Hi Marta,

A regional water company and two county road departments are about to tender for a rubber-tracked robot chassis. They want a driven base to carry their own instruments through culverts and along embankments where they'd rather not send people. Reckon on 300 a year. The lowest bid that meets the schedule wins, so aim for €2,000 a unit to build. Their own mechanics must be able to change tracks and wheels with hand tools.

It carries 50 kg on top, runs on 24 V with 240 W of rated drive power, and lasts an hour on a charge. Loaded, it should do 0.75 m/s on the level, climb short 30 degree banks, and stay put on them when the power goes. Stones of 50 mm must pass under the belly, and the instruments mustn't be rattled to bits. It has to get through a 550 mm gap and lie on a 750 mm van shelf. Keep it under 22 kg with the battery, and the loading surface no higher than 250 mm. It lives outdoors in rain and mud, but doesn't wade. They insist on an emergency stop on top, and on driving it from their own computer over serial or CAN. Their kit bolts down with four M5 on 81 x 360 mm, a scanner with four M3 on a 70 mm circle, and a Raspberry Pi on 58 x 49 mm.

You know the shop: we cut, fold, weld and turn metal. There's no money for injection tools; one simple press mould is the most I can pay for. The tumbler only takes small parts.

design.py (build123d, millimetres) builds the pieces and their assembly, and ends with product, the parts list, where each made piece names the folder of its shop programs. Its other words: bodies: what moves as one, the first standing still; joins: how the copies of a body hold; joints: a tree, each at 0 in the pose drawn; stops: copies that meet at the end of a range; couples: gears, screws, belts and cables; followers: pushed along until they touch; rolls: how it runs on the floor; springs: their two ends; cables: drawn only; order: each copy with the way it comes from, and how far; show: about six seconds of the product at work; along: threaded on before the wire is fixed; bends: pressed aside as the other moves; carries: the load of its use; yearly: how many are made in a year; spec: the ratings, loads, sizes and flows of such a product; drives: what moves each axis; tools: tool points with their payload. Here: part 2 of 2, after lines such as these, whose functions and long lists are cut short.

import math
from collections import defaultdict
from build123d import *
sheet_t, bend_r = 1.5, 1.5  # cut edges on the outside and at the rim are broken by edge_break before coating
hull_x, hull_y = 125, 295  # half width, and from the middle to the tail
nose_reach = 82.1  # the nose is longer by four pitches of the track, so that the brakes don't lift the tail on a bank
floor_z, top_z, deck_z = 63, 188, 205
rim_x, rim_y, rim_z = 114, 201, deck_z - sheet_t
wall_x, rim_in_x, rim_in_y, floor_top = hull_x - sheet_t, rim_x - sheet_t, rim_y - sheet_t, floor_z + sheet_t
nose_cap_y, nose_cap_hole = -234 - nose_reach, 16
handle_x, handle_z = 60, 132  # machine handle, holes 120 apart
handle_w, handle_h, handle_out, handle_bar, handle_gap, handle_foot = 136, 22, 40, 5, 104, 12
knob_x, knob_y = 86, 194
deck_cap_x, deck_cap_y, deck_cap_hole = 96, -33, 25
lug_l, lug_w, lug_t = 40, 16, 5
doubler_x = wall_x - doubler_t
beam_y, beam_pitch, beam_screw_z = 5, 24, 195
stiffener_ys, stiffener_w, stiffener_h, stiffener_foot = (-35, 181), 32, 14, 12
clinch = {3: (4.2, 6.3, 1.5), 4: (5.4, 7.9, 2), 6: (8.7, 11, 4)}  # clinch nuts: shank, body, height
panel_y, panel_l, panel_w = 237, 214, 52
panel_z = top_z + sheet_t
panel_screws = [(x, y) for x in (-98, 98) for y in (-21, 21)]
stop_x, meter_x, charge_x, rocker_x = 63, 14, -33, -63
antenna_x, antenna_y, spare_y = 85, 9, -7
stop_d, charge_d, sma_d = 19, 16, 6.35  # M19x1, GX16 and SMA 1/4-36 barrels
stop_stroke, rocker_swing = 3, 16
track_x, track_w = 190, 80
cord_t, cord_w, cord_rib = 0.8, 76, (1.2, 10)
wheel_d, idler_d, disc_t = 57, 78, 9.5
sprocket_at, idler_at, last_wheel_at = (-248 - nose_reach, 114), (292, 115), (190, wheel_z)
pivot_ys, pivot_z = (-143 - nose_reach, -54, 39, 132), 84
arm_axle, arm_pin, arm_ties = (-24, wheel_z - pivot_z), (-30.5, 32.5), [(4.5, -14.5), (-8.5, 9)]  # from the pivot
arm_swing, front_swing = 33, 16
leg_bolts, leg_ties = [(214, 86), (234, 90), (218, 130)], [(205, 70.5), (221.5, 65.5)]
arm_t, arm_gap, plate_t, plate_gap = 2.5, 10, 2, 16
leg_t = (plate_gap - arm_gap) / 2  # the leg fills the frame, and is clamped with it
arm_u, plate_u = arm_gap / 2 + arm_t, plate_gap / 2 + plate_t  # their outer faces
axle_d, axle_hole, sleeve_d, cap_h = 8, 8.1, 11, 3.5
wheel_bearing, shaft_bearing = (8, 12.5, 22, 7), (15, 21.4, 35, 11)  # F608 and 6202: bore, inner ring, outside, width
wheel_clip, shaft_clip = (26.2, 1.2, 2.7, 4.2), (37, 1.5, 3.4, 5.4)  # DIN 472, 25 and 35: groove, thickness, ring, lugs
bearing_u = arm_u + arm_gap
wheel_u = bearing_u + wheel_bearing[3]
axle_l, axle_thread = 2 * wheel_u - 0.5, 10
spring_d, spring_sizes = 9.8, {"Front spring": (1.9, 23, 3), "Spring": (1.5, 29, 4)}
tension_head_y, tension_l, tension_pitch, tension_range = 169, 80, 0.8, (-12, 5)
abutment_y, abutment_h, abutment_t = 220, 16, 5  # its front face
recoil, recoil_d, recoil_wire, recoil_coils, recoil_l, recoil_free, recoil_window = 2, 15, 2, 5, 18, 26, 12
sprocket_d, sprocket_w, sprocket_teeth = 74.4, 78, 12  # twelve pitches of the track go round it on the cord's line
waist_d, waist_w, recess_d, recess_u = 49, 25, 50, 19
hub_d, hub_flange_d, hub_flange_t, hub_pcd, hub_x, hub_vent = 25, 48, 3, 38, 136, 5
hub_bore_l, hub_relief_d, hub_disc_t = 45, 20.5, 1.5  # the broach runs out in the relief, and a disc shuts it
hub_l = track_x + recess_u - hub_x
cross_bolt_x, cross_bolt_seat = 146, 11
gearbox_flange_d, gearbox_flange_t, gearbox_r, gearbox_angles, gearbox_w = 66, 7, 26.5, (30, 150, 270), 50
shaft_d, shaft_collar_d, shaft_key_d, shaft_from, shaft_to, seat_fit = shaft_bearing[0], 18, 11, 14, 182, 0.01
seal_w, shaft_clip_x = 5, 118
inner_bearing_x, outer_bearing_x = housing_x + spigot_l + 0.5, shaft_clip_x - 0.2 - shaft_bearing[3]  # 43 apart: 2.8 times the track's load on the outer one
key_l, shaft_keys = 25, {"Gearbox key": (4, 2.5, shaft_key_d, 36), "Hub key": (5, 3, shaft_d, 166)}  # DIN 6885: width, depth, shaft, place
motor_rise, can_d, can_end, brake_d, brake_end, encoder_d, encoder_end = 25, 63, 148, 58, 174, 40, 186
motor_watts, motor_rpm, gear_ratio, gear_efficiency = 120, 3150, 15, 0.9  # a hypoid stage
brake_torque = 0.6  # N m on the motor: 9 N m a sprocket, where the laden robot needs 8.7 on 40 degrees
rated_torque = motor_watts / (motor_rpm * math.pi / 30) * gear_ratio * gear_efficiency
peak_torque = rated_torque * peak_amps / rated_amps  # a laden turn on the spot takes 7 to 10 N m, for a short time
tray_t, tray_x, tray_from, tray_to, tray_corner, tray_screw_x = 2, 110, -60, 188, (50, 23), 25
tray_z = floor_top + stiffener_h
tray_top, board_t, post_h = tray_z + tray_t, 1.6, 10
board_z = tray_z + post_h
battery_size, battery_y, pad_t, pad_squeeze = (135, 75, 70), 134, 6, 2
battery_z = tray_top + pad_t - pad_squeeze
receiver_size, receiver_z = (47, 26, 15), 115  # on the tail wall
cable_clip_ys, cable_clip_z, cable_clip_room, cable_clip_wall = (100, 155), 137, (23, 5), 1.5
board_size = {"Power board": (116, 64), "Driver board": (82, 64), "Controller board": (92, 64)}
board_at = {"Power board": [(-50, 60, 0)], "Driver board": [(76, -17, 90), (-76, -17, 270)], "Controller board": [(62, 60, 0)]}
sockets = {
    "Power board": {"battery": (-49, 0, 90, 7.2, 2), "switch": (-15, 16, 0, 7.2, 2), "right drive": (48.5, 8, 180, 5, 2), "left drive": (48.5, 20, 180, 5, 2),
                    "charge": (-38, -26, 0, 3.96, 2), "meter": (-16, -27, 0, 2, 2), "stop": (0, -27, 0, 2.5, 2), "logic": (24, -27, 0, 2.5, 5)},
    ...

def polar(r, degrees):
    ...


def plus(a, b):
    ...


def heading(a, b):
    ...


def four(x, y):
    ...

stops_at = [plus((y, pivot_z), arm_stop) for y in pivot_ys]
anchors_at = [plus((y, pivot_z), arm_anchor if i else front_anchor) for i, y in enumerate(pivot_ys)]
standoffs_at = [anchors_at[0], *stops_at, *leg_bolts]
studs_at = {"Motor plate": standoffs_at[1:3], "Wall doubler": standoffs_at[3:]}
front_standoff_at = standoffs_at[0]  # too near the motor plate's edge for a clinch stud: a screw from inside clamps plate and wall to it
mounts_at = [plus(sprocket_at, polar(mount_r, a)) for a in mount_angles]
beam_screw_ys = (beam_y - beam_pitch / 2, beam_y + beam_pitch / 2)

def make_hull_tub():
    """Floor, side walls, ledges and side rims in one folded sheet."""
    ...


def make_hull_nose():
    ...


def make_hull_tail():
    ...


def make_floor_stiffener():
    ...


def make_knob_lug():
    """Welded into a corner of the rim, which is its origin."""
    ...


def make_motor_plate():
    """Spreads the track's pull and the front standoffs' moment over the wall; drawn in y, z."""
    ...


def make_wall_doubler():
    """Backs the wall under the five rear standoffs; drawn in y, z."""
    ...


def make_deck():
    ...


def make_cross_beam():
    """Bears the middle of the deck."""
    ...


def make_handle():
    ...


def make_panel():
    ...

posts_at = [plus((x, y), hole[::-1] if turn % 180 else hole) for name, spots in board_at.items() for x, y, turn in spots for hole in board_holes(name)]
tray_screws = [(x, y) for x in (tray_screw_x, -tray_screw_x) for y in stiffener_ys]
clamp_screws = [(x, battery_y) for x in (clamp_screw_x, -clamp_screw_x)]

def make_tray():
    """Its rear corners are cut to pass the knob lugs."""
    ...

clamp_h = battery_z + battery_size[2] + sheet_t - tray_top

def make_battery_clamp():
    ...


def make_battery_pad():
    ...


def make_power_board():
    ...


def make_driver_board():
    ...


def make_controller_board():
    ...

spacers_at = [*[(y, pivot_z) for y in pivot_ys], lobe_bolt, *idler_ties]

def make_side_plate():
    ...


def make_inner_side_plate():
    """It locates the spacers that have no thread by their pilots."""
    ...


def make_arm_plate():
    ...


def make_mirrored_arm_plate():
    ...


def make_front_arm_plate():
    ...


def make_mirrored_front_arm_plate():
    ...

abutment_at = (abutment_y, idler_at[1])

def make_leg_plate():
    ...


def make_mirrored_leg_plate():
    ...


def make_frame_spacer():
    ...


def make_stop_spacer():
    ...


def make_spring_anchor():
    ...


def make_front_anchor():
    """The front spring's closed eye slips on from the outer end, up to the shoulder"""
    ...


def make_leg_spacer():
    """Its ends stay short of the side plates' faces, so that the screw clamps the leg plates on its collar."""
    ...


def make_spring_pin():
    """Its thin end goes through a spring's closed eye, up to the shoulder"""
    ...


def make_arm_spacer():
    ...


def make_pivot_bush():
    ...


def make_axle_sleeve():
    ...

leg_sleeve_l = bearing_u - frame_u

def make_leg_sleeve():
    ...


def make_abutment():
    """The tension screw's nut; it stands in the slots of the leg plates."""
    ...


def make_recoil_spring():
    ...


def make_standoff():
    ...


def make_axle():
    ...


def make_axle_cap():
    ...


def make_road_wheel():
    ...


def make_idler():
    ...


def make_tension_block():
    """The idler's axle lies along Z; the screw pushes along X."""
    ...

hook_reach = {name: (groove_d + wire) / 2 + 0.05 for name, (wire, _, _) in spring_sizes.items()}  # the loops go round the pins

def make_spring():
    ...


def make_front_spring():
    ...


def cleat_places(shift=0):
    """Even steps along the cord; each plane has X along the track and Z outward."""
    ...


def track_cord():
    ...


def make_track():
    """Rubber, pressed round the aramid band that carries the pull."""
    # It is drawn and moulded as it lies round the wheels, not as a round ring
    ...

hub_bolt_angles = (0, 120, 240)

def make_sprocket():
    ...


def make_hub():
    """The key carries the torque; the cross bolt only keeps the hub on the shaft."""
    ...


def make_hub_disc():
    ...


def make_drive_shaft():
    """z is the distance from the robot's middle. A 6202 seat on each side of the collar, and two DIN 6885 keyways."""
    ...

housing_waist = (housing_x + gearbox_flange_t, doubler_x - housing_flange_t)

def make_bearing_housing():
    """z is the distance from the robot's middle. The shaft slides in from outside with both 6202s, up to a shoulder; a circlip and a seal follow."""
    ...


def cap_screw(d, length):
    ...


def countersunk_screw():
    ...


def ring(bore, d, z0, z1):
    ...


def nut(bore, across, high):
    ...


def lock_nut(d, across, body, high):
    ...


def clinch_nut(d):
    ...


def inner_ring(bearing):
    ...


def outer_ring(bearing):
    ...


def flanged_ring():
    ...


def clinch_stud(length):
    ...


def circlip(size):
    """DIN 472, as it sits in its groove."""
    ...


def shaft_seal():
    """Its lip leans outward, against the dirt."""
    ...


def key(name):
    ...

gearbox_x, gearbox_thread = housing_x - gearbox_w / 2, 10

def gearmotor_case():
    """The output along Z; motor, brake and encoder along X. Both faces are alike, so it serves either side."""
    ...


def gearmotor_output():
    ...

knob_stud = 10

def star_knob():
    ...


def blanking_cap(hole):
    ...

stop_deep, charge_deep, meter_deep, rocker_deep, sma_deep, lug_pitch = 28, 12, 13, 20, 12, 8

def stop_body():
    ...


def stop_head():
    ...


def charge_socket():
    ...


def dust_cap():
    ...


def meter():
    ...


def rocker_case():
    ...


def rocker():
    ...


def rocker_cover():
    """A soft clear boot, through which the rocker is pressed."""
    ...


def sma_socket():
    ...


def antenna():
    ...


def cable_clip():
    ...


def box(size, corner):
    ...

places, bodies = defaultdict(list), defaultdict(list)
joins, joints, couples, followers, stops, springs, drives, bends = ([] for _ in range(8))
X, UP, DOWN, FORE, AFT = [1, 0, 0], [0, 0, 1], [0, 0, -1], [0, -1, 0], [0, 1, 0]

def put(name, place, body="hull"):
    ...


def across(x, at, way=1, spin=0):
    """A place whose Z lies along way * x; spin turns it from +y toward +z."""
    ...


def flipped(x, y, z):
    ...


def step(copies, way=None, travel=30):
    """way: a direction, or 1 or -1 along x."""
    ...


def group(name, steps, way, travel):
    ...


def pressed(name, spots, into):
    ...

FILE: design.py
def hull():
    """The weldment, with its clinch nuts and the handle."""
    tub, nose, tail = (put(name, Location()) for name in ("Hull tub", "Hull nose", "Hull tail"))
    steps = [step(tub)]
    for i, y in enumerate(stiffener_ys):
        hat = put("Floor stiffener", Location((0, y, floor_top)))
        nuts = pressed("Clinch nut M4", [flipped(x, y, tray_z - sheet_t) for x in (tray_screw_x, -tray_screw_x)], hat)
        joins.append([hat, tub, "weld"])  # spot welds
        steps += group(f"stiffener {i + 1}", [step(hat), step(nuts, DOWN, 10)], AFT, hull_y + 40 - y)
    small = pressed("Clinch nut M3", [flipped(x, panel_y + y, top_z - sheet_t) for x, y in panel_screws], tail)
    large = pressed("Clinch nut M6", [Location((x, hull_y - sheet_t, handle_z), (90, 0, 0)) for x in (handle_x, -handle_x)], tail)
    steps += [step(nose, FORE, 110), *group("tail", [step(tail), step(small, DOWN, 10), step(large, FORE, 10)], AFT, 110)]
    joins.extend([[nose, tub, "weld"], [tail, tub, "weld"]])  # TIG corner seams, dressed
    lugs = []
    for i, j in four(1, 1):
        lugs.append(put("Knob lug", Plane((i * rim_in_x, j * rim_in_y, rim_z - lug_t / 2), x_dir=(i, 0, 0), z_dir=(0, 0, i * j)).location))
        joins.extend([[lugs[-1], tub, "weld"], [lugs[-1], tail if j > 0 else nose, "weld"]])
    screws = [put("Screw M6x18", Location((x, hull_y + handle_foot, handle_z), (-90, 0, 0))) for x in (handle_x, -handle_x)]
    return steps + [step(lugs, UP), step(put("Handle", Location((0, hull_y, handle_z))), AFT), step(screws, AFT, 50)]


def standoffs(s):
    """The doublers go in through the deck's opening and hang on their studs; the standoffs are screwed onto these from outside, and clamp the wall.
    The front one goes last, onto its screw, which a hex key holds from inside."""
    lining, inward, out, steps = across(min(s * doubler_x, s * wall_x), (0, 0)), [-40 * s, 0, 0], [0, 0, 140], []
    for name, along in (("Motor plate", [[0, 40, 0], [0, 0, 16], [0, 70 + nose_reach, 0]]), ("Wall doubler", [[0, -70, 0]])):
        plate = put(name, lining)
        studs = pressed("Clinch stud M5x16", [across(s * doubler_x, at, s) for at in studs_at[name]], plate)
        steps += [{"group": f"studded {plate}", "steps": [step(plate), step(studs, -s, 20)]}, {"put": [f"@studded {plate}"], "path": [inward, *along, out]}]
    front, *others = (put("Standoff", across(s * hull_x, at, s)) for at in standoffs_at)
    screw = put("Screw M5x16", across(s * doubler_x, front_standoff_at, -s))
    return steps + [step(others, s), {"put": [screw], "path": [inward, [0, 40 + nose_reach, 0], out]}, step(front, s)]


def bearing(size, place, fixed, turning):
    return [put(f"Bearing {size} inner ring", place, fixed), put(f"Bearing {size} outer ring", place, turning)]


sprocket_spin = heading(sprocket_at, tuple(cleat_places()[2].origin)[:2]) % (360 / sprocket_teeth) + 60  # a pocket meets a lug


def drive(side, s):
    """Gearmotor and housing go in from inside, then the shaft, hub and sprocket from outside. Gives both lists of steps, and the sprocket."""
    body = f"{side} sprocket"
    axis = across(0, sprocket_at, s, sprocket_spin)
    housing = put("Bearing housing", across(0, sprocket_at, s, 90 - 90 * s))
    outer, inner = (bearing(6202, across(s * x, sprocket_at, s), body, "hull") for x in (outer_bearing_x, inner_bearing_x))
    shaft = put("Drive shaft", axis, body)
    clip = put("Circlip 35", across(s * shaft_clip_x, sprocket_at, s))
    seal = put("Shaft seal", across(s * (hull_x - seal_w), sprocket_at, s))
    keys = [put(name, axis * Pos(d / 2 - depth, 0, x), body) for name, (_, depth, d, x) in shaft_keys.items()]
    case = put("Gearmotor case", across(s * gearbox_x, sprocket_at))
    output = put("Gearmotor output", axis * Pos(0, 0, gearbox_x), body)
    screws = [put("Screw M5x16", across(s * housing_waist[0], plus(sprocket_at, polar(gearbox_r, t)), s)) for t in gearbox_angles]
    joins.extend([*[[copy, shaft, "press"] for copy in (*keys, outer[0], inner[0])], [clip, housing, "snap"], [seal, housing, "press"]])
    radial, crosswise = [0, *polar(1, sprocket_spin)], [0, *polar(1, sprocket_spin + 90 * s)]
    spindle = [step(shaft), step(outer, s, 80), step(inner, -s, 65), step(keys[0], radial, 10)]
    bench = [step(housing), step([case, output], -s, 20), step(screws, s, 80)]
    inside = [{"group": f"{side} drive", "steps": bench}, {"put": [f"@{side} drive"], "path": [[-7 * s, 0, 0], [0, 170 + nose_reach, 0], [-8 * s, 0, 0], [0, 0, 140]]},
              step([put("Screw M6x16 with thread lock", across(s * hull_x, at, s)) for at in mounts_at], s),
              *group(f"{side} spindle", spindle, s, 120), step(clip, s, 70), step(seal, s, 70), step(keys[1], radial, 10)]
    hub = put("Hub", axis * Pos(0, 0, hub_x), body)
    disc = put("Hub disc", axis * Pos(0, 0, hub_x + hub_l + hub_flange_t), body)
    sprocket = put("Sprocket", axis * Pos(0, 0, track_x), body)
    spots = [axis * Pos(*polar(hub_pcd / 2, t), track_x) for t in hub_bolt_angles]
    bolts = [put("Screw M4x50", spot * Pos(0, 0, recess_u + hub_flange_t + hub_disc_t), body) for spot in spots]
    washers = [put("Washer M4", spot * flipped(0, 0, -recess_u), body) for spot in spots]
    nuts = [put("Lock nut M4", spot * flipped(0, 0, -recess_u - 0.8), body) for spot in spots]
    cross = put("Screw M4x25", axis * Location((0, cross_bolt_seat, cross_bolt_x), (-90, 0, 0)), body)
    wheel = [step(sprocket), step(hub, s, 100), step(disc, s), step(bolts, s, 70), step(washers, -s, 40), step(nuts, -s, 40)]
    joints.append({"name": body, "type": "hinge", "on": "hull", "moves": body, "at": [s * track_x, *sprocket_at], "axis": X})
    drives.append({"joint": body, "by": [case, output], "rated": round(rated_torque, 1), "peak": round(peak_torque, 1), "speed": 6 * motor_rpm / gear_ratio, "brake": True})
    return inside, group(f"{side} sprocket wheel", wheel, s, 100) + [step(cross, crosswise, 40)], sprocket


def wheel_pair(name, kind, x, at, carrier, belt, sleeve=("Axle sleeve", arm_gap)):
    """An axle through its carrier, and a disc on a bearing at each end. belt: the drive, its sprocket, the track and its cord."""
    steps, sleeves = [step(put("Axle", across(x - axle_l / 2, at), carrier), 1, 60)], []
    for way in (1, -1):
        body = f"{name} {'outer' if way * x > 0 else 'inner'}"
        sleeves.append(put(sleeve[0], across(x + way * (bearing_u - sleeve[1] / 2), at), carrier))
        disc = put(kind, across(x + way * wheel_u, at, way), body)
        rings = bearing("F608", across(x + way * bearing_u, at, way), carrier, body)
        clip = put("Circlip 25", across(x + way * bearing_u, at, -way), body)
        joins.extend([[rings[1], disc, "press"], [clip, disc, "snap"]])
        joints.append({"name": body, "type": "hinge", "on": carrier, "moves": body, "at": [x + way * (wheel_u - disc_t / 2), *at], "axis": X})
        couples.append({"follows": body, "drive": belt[0], "between": [disc, belt[1]], "belt": belt[2]})
        if name.endswith(("idler", "wheel 1")):
            bends.extend([layer, disc] for layer in belt[2:])
        steps += [step(sleeves[-1], way), *group(body, [step(disc), step(rings, -way, 15), step(clip, -way, 10)], way, 25),
                  step(put("Axle cap", across(x + way * wheel_u, at, way), carrier), way, 10),
                  step(put("Screw M4x12", across(x + way * (wheel_u + cap_h), at, way), carrier), way, 20)]
    return steps, sleeves


def plate_pair(kind, t, x, origin, ties, axle, body, between):
    """Two plates screwed together over spacers, an axle sleeve and what else lies between them."""
    plates = [put(kind, across(x + arm_gap / 2, origin), body), put("Mirrored " + kind.lower(), across(x - arm_gap / 2, origin), body)]
    spacers = [put("Arm spacer", across(x, plus(origin, at)), body) for at in ties] + [put("Axle sleeve", across(x, plus(origin, axle)), body)]
    screws = {way: [put("Countersunk screw M3x6", across(x + way * (arm_gap / 2 + t), plus(origin, at), way), body) for at in ties] for way in (1, -1)}
    return [step(plates[1]), step(spacers, 1), *[step(copy, 1) for copy in between], step(screws[-1], -1, 15), step(plates[0], 1), step(screws[1], 1, 15)], plates


def leg(side, s):
    """The last wheel's leg with the tensioner: a jack screw in a sprung abutment pushes the idler's block aft. Gives the steps and the block's body."""
    x, slide, adjuster, floating = s * track_x, f"{side} tensioner", f"{side} tension screw", f"{side} recoil"
    seat = Location((x, *abutment_at), (-90, 0, 0))
    abutment, coil = put("Abutment", seat, floating), put("Recoil spring", seat * Pos(0, 0, -recoil_l))
    screw = put("Tension screw", seat * flipped(0, 0, tension_head_y - abutment_y), adjuster)
    block = put("Tension block", across(x, idler_at), slide)
    bench, plates = plate_pair("Leg plate", leg_t, x, (0, 0), leg_ties, last_wheel_at, "hull", [[put("Leg spacer", across(x, at, s)) for at in leg_bolts], abutment, coil])
    at = [x, *abutment_at]
    joints.extend([{"name": floating, "type": "slide", "on": "hull", "moves": floating, "at": at, "axis": AFT, "range": [0, recoil], "holds_by": "load"},
                   {"name": adjuster, "type": "screw", "on": floating, "moves": adjuster, "at": at, "axis": AFT, "pitch": tension_pitch,
                    "range": [round(360 * end / tension_pitch) for end in tension_range]},
                   {"name": slide, "type": "slide", "on": "hull", "moves": slide, "at": [x, *idler_at], "axis": AFT, "range": list(tension_range)}])
    stops.extend({"joint": floating, "at": end, "between": [abutment, plates[0]]} for end in (0, recoil))
    springs.append({"copy": coil, "from": ["hull", [x, abutment_y - recoil_l, idler_at[1]]], "to": [floating, at]})
    followers.append({"joint": slide, "between": [block, screw], "toward": -1})  # the track holds it against the screw
    return [*group(f"{side} leg", bench + [step(screw, FORE, 90)], s, 30), step(block, AFT, 80)], slide


def side_frame(side, s, sprocket):
    x = s * track_x
    track, cord = (put(name, across(x, (0, 0))) for name in ("Track", "Track cord"))
    joins.append([track, cord, "overmould"])
    belt = (f"{side} sprocket", sprocket, track, cord)
    inner, outer = (put(name, across(x + way * (plate_u - plate_t / 2) - plate_t / 2, (0, 0))) for name, way in (("Inner side plate", -s), ("Side plate", s)))
    pins = [put("Frame spacer", across(x, at)) for at in spacers_at]
    anchors = [put("Spring anchor" if i else "Front anchor", across(x, at, s)) for i, at in enumerate(anchors_at)]
    rests = [put("Stop spacer", across(x, at, s)) for at in stops_at]
    screws = {way: [put("Screw M4x8", across(x + way * plate_u, at, way)) for at in spacers_at + anchors_at[1:]] for way in (s, -s)}
    leg_steps, slide = leg(side, s)
    steps, wheels, hanging, stretching = [step(inner), step(pins + anchors + rests, s), step(screws[-s], -s, 15), *leg_steps], [], [], []

    for i, y in enumerate(pivot_ys):
        body, pivot, swing = f"{side} arm {i + 1}", (y, pivot_z), arm_swing if i else front_swing
        top = plus(pivot, arm_pin)
        bush, pin = put("Pivot bush", across(x, pivot), body), put("Spring pin", across(x, top), body)
        arm, plates = plate_pair("Arm plate" if i else "Front arm plate", arm_t, x, pivot, arm_ties, arm_axle, body, [bush])
        for way in (1, -1):
            stretching += [step(put("Washer M4", across(x + way * arm_u, top, way), body), way, 10), step(put("Screw M4x8", across(x + way * (arm_u + 0.8), top, way), body), way, 15)]
        steps += group(f"{body} crank", arm, s, 30)
        joints.append({"name": body, "type": "hinge", "on": "hull", "moves": body, "at": [x, *pivot], "axis": [-1, 0, 0], "range": [0, swing]})
        stops.extend({"joint": body, "at": end, "between": [plates[0], rests[i]]} for end in (0, swing))
        kind, pull = "Spring" if i else "Front spring", polar(1, heading(anchors_at[i], top))
        ends = [[x, *plus(at, (way * hook_reach[kind] * v for v in pull))] for at, way in ((anchors_at[i], -1), (top, 1))]
        coil = put(kind, Plane(ends[0], x_dir=(0, -pull[1], pull[0]), z_dir=(0, *pull)).location)
        springs.append({"copy": coil, "from": ["hull", ends[0]], "to": [body, ends[1]]})
        hanging += [{"group": f"{body} spring", "steps": [step(pin), step(coil, 1, 15)]},
                    {**step(f"@{body} spring", s), "turn": {"at": [x, *anchors_at[i]], "axis": X, "angle": 25}}]
        wheels += wheel_pair(f"{side} wheel {i + 1}", "Road wheel", x, plus(pivot, arm_axle), body, belt)[0]
    wheels += wheel_pair(f"{side} wheel 5", "Road wheel", x, last_wheel_at, "hull", belt, ("Leg sleeve", leg_sleeve_l))[0]
    idler, sleeves = wheel_pair(f"{side} idler", "Idler", x, idler_at, slide, belt)
    stops.extend({"joint": slide, "at": end, "between": [sleeves[0], outer if s > 0 else inner]} for end in tension_range)

    # Each spring, with its pin in the upper eye, slips onto its anchor and swings into the arm while the frame is open.
    # Once that is shut, a spring hook pulls the pin in line with its screws.
    steps += [*hanging, step(outer, s), step(screws[s], s, 15), *stretching, *wheels, *idler]
    through = [put("Screw M4x30", across(x + s * plate_u, at, s)) for at in standoffs_at]
    fit_track = [{"group": f"{side} track", "steps": [step(cord), {"put": [track], "in_place": "poured"}]},  # pressed round the cord in its mould
                 {"put": [f"@{side} track"], "in_place": "wound"}]  # an endless loop, worked on with the idler run in and its outer disc off
    return group(f"{side} frame", steps, s, 80) + [step(through, s, 50)], fit_track


def electrics():
    """Receiver and cable clips, the tray with its boards, then the battery."""
    tray = put("Tray", Location((0, 0, tray_z)))
    posts = pressed("Board standoff", [Location((*at, tray_z)) for at in posts_at], tray)
    nuts = pressed("Clinch nut M4", [flipped(*at, tray_z) for at in clamp_screws], tray)
    boards = [put(name, Location((x, y, board_z), (0, 0, turn))) for name, spots in board_at.items() for x, y, turn in spots]
    screws = [put("Screw M3x6", Location((*at, board_z + board_t))) for at in posts_at]
    pad = put("Battery pad", Location((0, battery_y, tray_top)))
    receiver = put("Receiver", Location((0, hull_y - sheet_t, receiver_z), (90, 0, 0)))
    clips = {s: [put("Cable clip", across(s * wall_x, (y, cable_clip_z), -s)) for y in cable_clip_ys] for s in (1, -1)}
    joins.extend([[pad, tray, "glue"], [receiver, "Hull tail-1", "glue"], *[[copy, "Hull tub-1", "glue"] for copy in clips[1] + clips[-1]]])  # all self-adhesive
    return [{"put": [receiver], "path": [[0, -130, 0], [0, 0, 110]]},
            *[{"put": clips[s], "path": [[-25 * s, 0, 0], [0, 0, 100]]} for s in (1, -1)],
            *group("electrics", [step(tray), step(posts + nuts, DOWN, 15), step(boards, UP), step(screws, UP), step(pad, UP)], UP, 150),
            step([put("Washer M4", Location((*at, tray_top))) for at in tray_screws], UP, 150),
            step([put("Screw M4x8", Location((*at, tray_top + 0.8))) for at in tray_screws], UP, 150),
            step(put("Battery", Location((0, battery_y, battery_z))), UP, 150),
            step(put("Battery clamp", Location((0, battery_y, tray_top + clamp_h))), UP, 150),
            step([put("Washer M4", Location((*at, tray_top + sheet_t))) for at in clamp_screws], UP, 150),
            step([put("Screw M4x8", Location((*at, tray_top + sheet_t + 0.8))) for at in clamp_screws], UP, 150)]


def panel():
    def at(x, y=0, z=0):
        return Location((x, panel_y + y, panel_z + z))

    plate = put("Panel", at(0, 0, -sheet_t))
    button = [put("Stop button", at(stop_x)), put("Stop button head", at(stop_x), "stop head")]
    switch = [put("Main switch", at(rocker_x)), put("Main switch rocker", at(rocker_x), "rocker")]
    cover = put("Main switch cover", at(rocker_x, 0, 5))
    gauge, socket, cap = put("Battery meter", at(meter_x)), put("Charging socket", at(charge_x)), put("Dust cap", at(charge_x))
    nuts = [put("Stop button nut", at(stop_x, 0, -sheet_t - 3)), put("Charging socket nut", at(charge_x, 0, -sheet_t - 3))]
    jacks, jack_nuts, whips = ([put(name, at(x, antenna_y)) for x in (antenna_x, -antenna_x)] for name in ("Antenna socket", "Antenna nut", "Antenna"))
    joins.extend([[switch[0], plate, "snap"], [gauge, plate, "snap"], [cap, socket, "press"]])
    joints.extend([{"name": "stop button", "type": "slide", "on": "hull", "moves": "stop head", "at": [stop_x, panel_y, panel_z], "axis": DOWN, "range": [0, stop_stroke], "holds_by": button},
                   {"name": "main switch", "type": "hinge", "on": "hull", "moves": "rocker", "at": [rocker_x, panel_y, panel_z + 2], "axis": X, "range": [0, rocker_swing], "holds_by": switch}])
    stops.append({"joint": "stop button", "at": stop_stroke, "between": button})
    bench = [step(plate), step(button, UP, 45), step([*switch, cover], UP, 35), step([gauge, socket], UP), step(nuts, DOWN, 40), step(jacks, DOWN), step(jack_nuts, UP), step(cap, UP)]
    return group("panel", bench, UP, 50) + [step([put("Screw M3x6", at(x, y)) for x, y in panel_screws], UP), step(whips, UP)]


def deck():
    beam = put("Cross beam", Location((0, beam_y, rim_z)))
    bench, screws = [step(beam)], []
    for s in (1, -1):
        spots = [(y, beam_screw_z) for y in beam_screw_ys]
        bench.append(step(pressed("Clinch nut M4", [across(s * (rim_in_x - sheet_t), at, -s) for at in spots], beam), -s, 10))
        screws.append(step([put("Screw M4x8", across(s * rim_x, at, s)) for at in spots], s))
    lid = put("Deck", Location((0, 0, deck_z)))
    caps = [put("Deck cap", Location((x, deck_cap_y, deck_z))) for x in (deck_cap_x, -deck_cap_x)] + [put("Nose cap", Location((0, nose_cap_y, top_z)))]
    joins.extend([cap, into, "snap"] for cap, into in zip(caps, (lid, lid, "Hull nose-1")))
    knobs = [put("Star knob", Location((*at, deck_z))) for at in four(knob_x, knob_y)]
    return group("beam", bench, UP, 30) + screws + [step(lid, UP), step(caps, UP), step(knobs, UP)]


order, later = hull() + standoffs(1) + standoffs(-1), []
for side, s in (("left", 1), ("right", -1)):
    motor_steps, sprocket_steps, sprocket_copy = drive(side, s)
    frame_steps, track_steps = side_frame(side, s, sprocket_copy)
    order += motor_steps
    later += frame_steps + sprocket_steps + track_steps
order += later + electrics() + panel() + deck()


# ---------------------------------------------------------------- Harness
# 24 V, 30 A peak: battery - 30 A fuse - main switch - relay on the power board - a 15 A fuse for each driver board - motors (6.5 A at rated torque).
# Each driver measures the current in the motor's own lead, and its comparators hold that to 15 A both ways. It also feeds its motor's brake
# (24 V, 0.4 A), which springs apply whenever the enable line or the supply drops.
# The stop button opens the loop (24 V, 0.3 A) that feeds the relay's coil and the 100 ohm resistor that precharges the drivers.
# A latch on the controller is cleared as soon as the loop leaves 16 to 31 V (stop pressed, battery cut out); that drops relay and enable, each by itself.
# Releasing the button starts nothing: the controller sets the latch anew only on a command, with the sticks at rest and the drivers precharged.
# It reads the drivers' rail too, and so finds a welded contact.
# 24 V, 2 A fuse, behind the main switch: stop loop, battery meter and controller board. 24 V, 5 A fuse, ahead of it: charging socket.
# 5 V, 1 A from the controller's converter: receiver and servo pins. 3.3 V, 0.2 A from its regulator: STM32, CAN and both encoders.
# Each driver takes two PWM lines and the enable from the controller and returns its current and temperature; each encoder goes to a timer input.
# The serial (JST PH 3), sensor (PH 4), CAN (GH 4) and servo sockets are left free for the payload. On each board, keyed sockets of one kind have the same pins. There is no fan.
cables = []
RED, BLACK, GREY = "red plastic", "black plastic", "grey plastic"
motor_z, receiver_y = sprocket_at[1] + motor_rise, hull_y - sheet_t - receiver_size[2] / 2


def lead(d, finish, *corners):
    """A cable along straight runs, bent at five diameters."""
    points = [Vector(*c) for c in corners]
    through = []
    for i, (a, b) in enumerate(zip(points, points[1:])):
        way, bend = (b - a).normalized(), min(5 * d, 0.49 * (b - a).length)
        for p in (a + way * bend * (i > 0), b - way * bend * (i < len(points) - 2)):
            through.append(["hull", [round(v, 2) for v in p], [round(v, 3) for v in way]])
    cables.append({"d": d, "finish": finish, "through": through})


def pad(board, socket, pole=None, copy=0):
    """Where a pole of a socket stands on its board; without one, the socket's middle."""
    (x, y, turn), (u, v, spin, pitch, poles) = board_at[board][copy], sockets[board][socket]
    along = 0 if pole is None else (pole - (poles - 1) / 2) * pitch
    return tuple((Location((x, y, board_z + board_t), (0, 0, turn)) * Pos(*plus((u, v), polar(along, spin)))).position)


def over(point, z):
    return (point[0], point[1], z)


def jumper(d, finish, a, b, z):
    lead(d, finish, a, over(a, z), over(b, z), b)


def along_wall(s, z):
    """The straight run through the cable clips of one side."""
    x = s * (wall_x - cable_clip_wall - cable_clip_room[1] / 2)
    return (x, cable_clip_ys[0] - 28, z), (x, cable_clip_ys[1] + 28, z)


for pole, colour in enumerate((BLACK, RED)):
    inlet, face = pad("Power board", "battery", pole), (-42 - 6 * pole, battery_y - battery_size[1] / 2, 120 - 4 * pole)
    lead(3.5, colour, face, (face[0], inlet[1], face[2]), over(inlet, face[2]), inlet)
    for socket, d, x, deep, rise in (("switch", 3.5, rocker_x, rocker_deep, -9), ("stop", 1.6, stop_x, stop_deep, -2),
                                     ("meter", 1.6, meter_x, meter_deep, 2), ("charge", 2, charge_x, charge_deep, 6.5)):
        start, lug = pad("Power board", socket, pole), (x + (pole - 0.5) * lug_pitch, panel_y, panel_z - deep - 6)
        z = cable_clip_z + rise + (d + 0.4) * pole
        lead(d, RED if socket == "switch" else colour, start, over(start, z), *along_wall(-1, z), over(lug, z), lug)
    for copy, (side, s) in enumerate((("left", 1), ("right", -1))):
        jumper(3, colour, pad("Power board", f"{side} drive", pole), pad("Driver board", "supply", pole, copy), 127 + 4 * pole)
        outlet, z = pad("Driver board", "motor", pole, copy), motor_z - 19 + 2 * s * (2 * pole - 1)
        lead(3, colour, outlet, over(outlet, z), (outlet[0], sprocket_at[0] + brake_end, z))
jumper(4, GREY, pad("Power board", "logic"), pad("Controller board", "supply"), 118)
for copy, (side, s) in enumerate((("left", 1), ("right", -1))):
    jumper(4, GREY, pad("Controller board", f"{side} driver"), pad("Driver board", "signal", copy=copy), 123)
    outlet, z = pad("Driver board", "brake", copy=copy), motor_z + 18
    lead(3, GREY, outlet, over(outlet, z), (outlet[0], sprocket_at[0] + brake_end, z))
    tail, plug = (s * gearbox_x, sprocket_at[0] + encoder_end, motor_z), pad("Controller board", f"{side} encoder")
    lead(3.5, GREY, tail, plus(tail, (0, 40, 0)), over(plug, tail[2]), plug)
    aerial, jack = (s * 15, receiver_y, receiver_z + receiver_size[1] / 2), (s * antenna_x, panel_y + antenna_y, panel_z - sma_deep)
    lead(1.4, BLACK, aerial, over(aerial, 150), over(jack, 150), jack)
plug, port = pad("Controller board", "receiver"), (receiver_size[0] / 2, receiver_y, receiver_z)
lead(3, GREY, plug, over(plug, cable_clip_z), *along_wall(1, cable_clip_z), plus(port, (70, 0, 0)), port)

if __name__ == "__main__":
    def copies(name, shape):
        return [place * shape for place in places[name]]

    assembly = Compound(children=[
        *copies("Hull tub", make_hull_tub()),  # Hull tub
        *copies("Hull nose", make_hull_nose()),  # Hull nose
        *copies("Hull tail", make_hull_tail()),  # Hull tail
        *copies("Floor stiffener", make_floor_stiffener()),  # Floor stiffener
        *copies("Knob lug", make_knob_lug()),  # Knob lug
        *copies("Motor plate", make_motor_plate()),  # Motor plate
        *copies("Wall doubler", make_wall_doubler()),  # Wall doubler

        *copies("Cross beam", make_cross_beam()),  # Cross beam
        *copies("Deck", make_deck()),  # Deck
        *copies("Handle", make_handle()),  # Handle
        *copies("Panel", make_panel()),  # Panel
        *copies("Tray", make_tray()),  # Tray
        *copies("Battery clamp", make_battery_clamp()),  # Battery clamp
        *copies("Battery pad", make_battery_pad()),  # Battery pad
        *copies("Power board", make_power_board()),  # Power board
        *copies("Driver board", make_driver_board()),  # Driver board
        *copies("Controller board", make_controller_board()),  # Controller board
        *copies("Side plate", make_side_plate()),  # Side plate
        *copies("Inner side plate", make_inner_side_plate()),  # Inner side plate
        *copies("Arm plate", make_arm_plate()),  # Arm plate
        *copies("Mirrored arm plate", make_mirrored_arm_plate()),  # Mirrored arm plate
        *copies("Front arm plate", make_front_arm_plate()),  # Front arm plate
        *copies("Mirrored front arm plate", make_mirrored_front_arm_plate()),  # Mirrored front arm plate
        *copies("Leg plate", make_leg_plate()),  # Leg plate
        *copies("Mirrored leg plate", make_mirrored_leg_plate()),  # Mirrored leg plate
        *copies("Standoff", make_standoff()),  # Standoff
        *copies("Frame spacer", make_frame_spacer()),  # Frame spacer
        *copies("Stop spacer", make_stop_spacer()),  # Stop spacer
        *copies("Spring anchor", make_spring_anchor()),  # Spring anchor
        *copies("Front anchor", make_front_anchor()),  # Front anchor
        *copies("Leg spacer", make_leg_spacer()),  # Leg spacer
        *copies("Spring pin", make_spring_pin()),  # Spring pin
        *copies("Arm spacer", make_arm_spacer()),  # Arm spacer
        *copies("Axle sleeve", make_axle_sleeve()),  # Axle sleeve
        *copies("Leg sleeve", make_leg_sleeve()),  # Leg sleeve
        *copies("Abutment", make_abutment()),  # Abutment
        *copies("Recoil spring", make_recoil_spring()),  # Recoil spring
        *copies("Pivot bush", make_pivot_bush()),  # Pivot bush
        *copies("Axle", make_axle()),  # Axle
        *copies("Axle cap", make_axle_cap()),  # Axle cap
        *copies("Road wheel", make_road_wheel()),  # Road wheel
        *copies("Idler", make_idler()),  # Idler
        *copies("Tension block", make_tension_block()),  # Tension block
        *copies("Spring", make_spring()),  # Spring
        *copies("Front spring", make_front_spring()),  # Front spring
        *copies("Track", make_track()),  # Track
        *copies("Sprocket", make_sprocket()),  # Sprocket
        *copies("Hub", make_hub()),  # Hub
        *copies("Hub disc", make_hub_disc()),  # Hub disc
        *copies("Drive shaft", make_drive_shaft()),  # Drive shaft
        *copies("Bearing housing", make_bearing_housing()),  # Bearing housing
        *copies("Screw M3x6", cap_screw(3, 6)),  # Screw M3x6
        *copies("Screw M4x8", cap_screw(4, 8)),  # Screw M4x8
        *copies("Screw M4x12", cap_screw(4, 12)),  # Screw M4x12
        *copies("Screw M4x25", cap_screw(4, 25)),  # Screw M4x25
        *copies("Screw M4x30", cap_screw(4, 30)),  # Screw M4x30
        *copies("Screw M4x50", cap_screw(4, 50)),  # Screw M4x50
        *copies("Screw M5x16", cap_screw(5, 16)),  # Screw M5x16
        *copies("Tension screw", cap_screw(5, tension_l)),  # Tension screw
        *copies("Screw M6x16 with thread lock", cap_screw(6, 16)),  # Screw M6x16 with thread lock
        *copies("Screw M6x18", cap_screw(6, 18)),  # Screw M6x18
        *copies("Countersunk screw M3x6", countersunk_screw()),  # Countersunk screw M3x6
        *copies("Washer M4", ring(4.3, 9, 0, 0.8)),  # Washer M4
        *copies("Lock nut M4", lock_nut(4, 7, 3.2, 5)),  # Lock nut M4
        *copies("Clinch stud M5x16", clinch_stud(16)),  # Clinch stud M5x16
        *copies("Clinch nut M3", clinch_nut(3)),  # Clinch nut M3
        *copies("Clinch nut M4", clinch_nut(4)),  # Clinch nut M4
        *copies("Clinch nut M6", clinch_nut(6)),  # Clinch nut M6
        *copies("Board standoff", ring(3, clinch[3][0], 0, post_h)),  # Board standoff
        *copies("Bearing F608 inner ring", inner_ring(wheel_bearing)),  # Bearing F608 inner ring
        *copies("Bearing F608 outer ring", flanged_ring()),  # Bearing F608 outer ring
        *copies("Bearing 6202 inner ring", inner_ring(shaft_bearing)),  # Bearing 6202 inner ring
        *copies("Bearing 6202 outer ring", outer_ring(shaft_bearing)),  # Bearing 6202 outer ring
        *copies("Circlip 25", circlip(wheel_clip)),  # Circlip 25
        *copies("Circlip 35", circlip(shaft_clip)),  # Circlip 35
        *copies("Shaft seal", shaft_seal()),  # Shaft seal
        *copies("Gearbox key", key("Gearbox key")),  # Gearbox key
        *copies("Hub key", key("Hub key")),  # Hub key
        *copies("Gearmotor case", gearmotor_case()),  # Gearmotor case
        *copies("Gearmotor output", gearmotor_output()),  # Gearmotor output
        *copies("Track cord", track_cord()),  # Track cord
        *copies("Cable clip", cable_clip()),  # Cable clip
        *copies("Battery", box(battery_size, 6)),  # Battery
        *copies("Receiver", box(receiver_size, 2)),  # Receiver
        *copies("Star knob", star_knob()),  # Star knob
        *copies("Deck cap", blanking_cap(deck_cap_hole)),  # Deck cap
        *copies("Nose cap", blanking_cap(nose_cap_hole)),  # Nose cap
        *copies("Stop button", stop_body()),  # Stop button
        *copies("Stop button head", stop_head()),  # Stop button head
        *copies("Stop button nut", nut(stop_d, 22, 3)),  # Stop button nut
        *copies("Main switch", rocker_case()),  # Main switch
        *copies("Main switch rocker", rocker()),  # Main switch rocker
        *copies("Main switch cover", rocker_cover()),  # Main switch cover
        *copies("Battery meter", meter()),  # Battery meter
        *copies("Charging socket", charge_socket()),  # Charging socket
        *copies("Charging socket nut", nut(charge_d, 19, 3)),  # Charging socket nut
        *copies("Dust cap", dust_cap()),  # Dust cap
        *copies("Antenna socket", sma_socket()),  # Antenna socket
        *copies("Antenna nut", nut(sma_d, 8, 2)),  # Antenna nut
        *copies("Antenna", antenna()),  # Antenna
    ])


def made(material, finish, *names):
    return {name: {"folder": name.lower().replace(" ", "_"), "material": material, "finish": finish} for name in names}


def unit(name, material, finish, grams, *threads):
    return {"bought": name, "material": material, "finish": finish, "grams": grams, **({"threads": list(threads)} if threads else {})}


def thread(male, d, pitch, z0, z1, at=(0, 0)):
    return {"male": male, "d": d, "pitch": pitch, "from": [*at, z0], "to": [*at, z1]}


paint, nylon, bright = "#262930 paint", "#222428 plastic", "stainless steel"
dark = "blackened steel"  # on the spacers, zinc that is passivated black
gearmotor = (f"geared DC motor, brushed, 24 V {motor_watts} W, hypoid {gear_ratio}:1, {motor_rpm // gear_ratio} rpm {rated_torque:.1f} N m, "
             f"hollow shaft {shaft_key_d}, spring-applied brake 24 V {brake_torque} N m, Hall encoder 15 ppr, suppression capacitors")
stop_button, main_switch = "emergency stop button 19 mm, latching, NC 3 A", "rocker switch KCD4 30 A with splash cover"
pieces = {
    **made("structural steel S355", paint, "Hull tub", "Hull nose", "Hull tail", "Floor stiffener", "Cross beam", "Deck"),
    **made("mild steel S235", paint, "Knob lug"),
    **made("mild steel S235", "zinc steel", "Abutment"),
    **made("aluminium 6061-T6", paint, "Side plate", "Inner side plate", "Arm plate", "Mirrored arm plate", "Front arm plate", "Mirrored front arm plate",
           "Leg plate", "Mirrored leg plate", "Standoff", "Handle", "Tension block"),
    **made("free-cutting steel 11SMnPb30", dark, "Stop spacer", "Spring anchor", "Front anchor", "Leg spacer", "Spring pin",
           "Arm spacer", "Axle sleeve", "Leg sleeve"),
    **made("aluminium 6061-T6", "black anodised aluminium", "Bearing housing"),
    **made("aluminium 6061-T6", "aluminium", "Hub", "Motor plate", "Wall doubler"),
    **made("aluminium 5052-H32", "aluminium", "Panel", "Tray", "Battery clamp", "Hub disc"),
    **made("stainless steel 303", bright, "Axle", "Axle cap", "Frame spacer"),
    **made("spring steel", "zinc steel", *spring_sizes, "Recoil spring"),
    **made("alloy steel 42CrMo4", "black nickel", "Drive shaft"),
    **made("phosphor bronze", "bronze", "Pivot bush"),
    **made("PA6", nylon, "Road wheel", "Idler", "Sprocket"),
    **made("rubber NR", "#2c2f35 rubber", "Track"),
    **made("foam", "black foam", "Battery pad"),
    **made("FR4", "green plastic", *board_size),
    **{name: {"bought": "ISO4762 " + name.split()[1], "finish": bright} for name in places if name.startswith("Screw ")},
    "Screw M6x16 with thread lock": {"bought": "ISO4762 M6x16", "finish": dark},
    "Tension screw": unit(f"socket cap screw M5 x {tension_l}, fully threaded, with locking patch", "steel", dark, 12, thread(True, 5, tension_pitch, 0, -tension_l)),
    "Countersunk screw M3x6": {"bought": "ISO10642 M3x6", "finish": bright},
    "Washer M4": {"bought": "ISO7089 M4"},
    **{f"Clinch nut M{d}": {"bought": f"CLINCH M{d}"} for d in clinch},
    **{f"Bearing 6202 {part} ring": {"bought": "BEARING 6202"} for part in ("inner", "outer")},
    **{f"Bearing F608 {part} ring": unit("flanged ball bearing F608ZZ, 8 x 22 x 7", "bearing steel 100Cr6", "chrome", grams) for part, grams in (("inner", 3.5), ("outer", 9.5))},
    "Clinch stud M5x16": {"bought": "STUD M5x16"},
    "Lock nut M4": {"bought": "ISO10511 M4"},
    "Board standoff": {"bought": f"STANDOFF M3x{post_h}"},
    **{f"Circlip {bore}": {**unit(f"internal circlip DIN 472 {bore} x {size[1]}, black zinc flake", "spring steel", dark, grams), "flexible": True}
       for bore, size, grams in ((25, wheel_clip, 1.5), (35, shaft_clip, 3.5))},
    "Shaft seal": unit(f"radial shaft seal {shaft_d} x {shaft_bearing[2]} x {seal_w}, NBR", "rubber NBR", "black rubber", 6),
    **{name: unit(f"parallel key DIN 6885 A {w} x {w} x {key_l}", "steel C45", "steel", round(w * w * key_l * 0.0076, 1)) for name, (w, *_) in shaft_keys.items()},
    "Gearmotor case": unit(gearmotor, "aluminium", "zinc steel", 1550, *[thread(False, 5, 0.8, way * gearbox_w / 2, way * (gearbox_w / 2 - gearbox_thread), polar(gearbox_r, t))
                                                                      for way in (1, -1) for t in gearbox_angles]),
    "Gearmotor output": unit(gearmotor, "steel", "steel", 100),
    "Track cord": {**unit(f"endless aramid cord fabric {cord_w} x {cord_t}, rubberised", "fabric", "#c8b040 fabric", 106), "flexible": True},
    "Cable clip": unit("self-adhesive flat cable clip 25", "PA6", "black plastic", 1.5),
    "Battery": unit("lithium-ion battery pack 24 V 10 Ah, 40 A, with protection board and thermistor, XT60 lead", "PVC", "#d8b420 plastic", 1500),
    "Receiver": unit("2.4 GHz radio receiver, 6 channels, serial output, 5 V 30 mA", "ABS", "black plastic", 15),
    "Star knob": unit("star knob 25 with stud M5 x 10", "PA6", "black plastic", 7, thread(True, 5, 0.8, 0, -knob_stud)),
    "Deck cap": unit(f"blanking grommet {deck_cap_hole}", "rubber", "black rubber", 3),
    "Nose cap": unit(f"blanking grommet {nose_cap_hole}", "rubber", "black rubber", 1),
    "Stop button": unit(stop_button, "stainless steel", "chrome", 30, thread(True, stop_d, 1, 0, -14)),
    "Stop button head": unit(stop_button, "aluminium", "#c01820 paint", 12),
    "Stop button nut": unit("panel nut M19x1", "brass", "chrome", 3, thread(False, stop_d, 1, 0, 3)),
    "Main switch": unit(main_switch, "PA6", "black plastic", 14),
    "Main switch rocker": unit(main_switch, "PC", "#d8323a plastic", 3),
    "Main switch cover": unit(main_switch, "silicone", "clear", 1),
    "Battery meter": unit("battery meter with LCD, 8 to 70 V 5 mA, snap-in", "ABS", "#2e3a3c plastic", 20),
    "Charging socket": unit("GX16 panel socket, 2 poles, 5 A", "zinc", "chrome", 12, thread(True, charge_d, 1, 0, -charge_deep)),
    "Charging socket nut": unit("panel nut M16x1", "brass", "chrome", 3, thread(False, charge_d, 1, 0, 3)),
    "Dust cap": unit("GX16 dust cap", "rubber", "black rubber", 2),
    "Antenna socket": unit("SMA bulkhead socket with coaxial lead", "brass", "brass", 4, thread(True, sma_d, 0.706, -sheet_t, 8)),
    "Antenna nut": unit("SMA panel nut 1/4-36", "brass", "brass", 0.5, thread(False, sma_d, 0.706, 0, 2)),
    "Antenna": unit("2.4 GHz whip antenna, SMA, 109 long", "TPE", "black plastic", 9, thread(False, sma_d, 0.706, 2.5, 8)),
}
payload_kg = 50

show = [{"move": {"roll": 150}, "seconds": 1, "steady": True}]
for over_ridge in range(1, 6):
    lifts = {f"{side} arm {i}": (front_swing if i == 1 else 24) * (i == over_ridge) for side in ("left", "right") for i in range(1, 5)}
    show.append({"move": {"roll": 150 + 90 * over_ridge + nose_reach * (over_ridge > 1), **lifts}, "seconds": 1.1 if over_ridge == 2 else 0.6, "steady": True})
show.append({"move": {"roll": 0}, "seconds": 2})

product = {
    "name": "Rubber-tracked robot chassis",
    "yearly": 300,
    "pieces": pieces,
    "bodies": dict(bodies),
    "joins": joins,
    "joints": joints,
    "stops": stops,
    "couples": couples,
    "followers": followers,
    "springs": springs,
    "bends": bends,
    "drives": drives,
    "tools": [{"on": "Deck-1", "at": [0, 0, deck_z], "payload_kg": payload_kg}],
    "carries": [{"on": ["Deck-1"], "newtons": round(payload_kg * 9.81)}],
    "cables": cables,
    "rolls": {"along": FORE, "wheels": [["left sprocket", "Sprocket-1"], ["right sprocket", "Sprocket-2"]]},
    "order": order,
    "show": show,
    "spec": {"size": [460, 717, None], "grams": 18700 + 1500, "volts": 24, "watts": 2 * motor_watts, "run_hours": 1,
             "use": "vehicle, outdoor"},
}
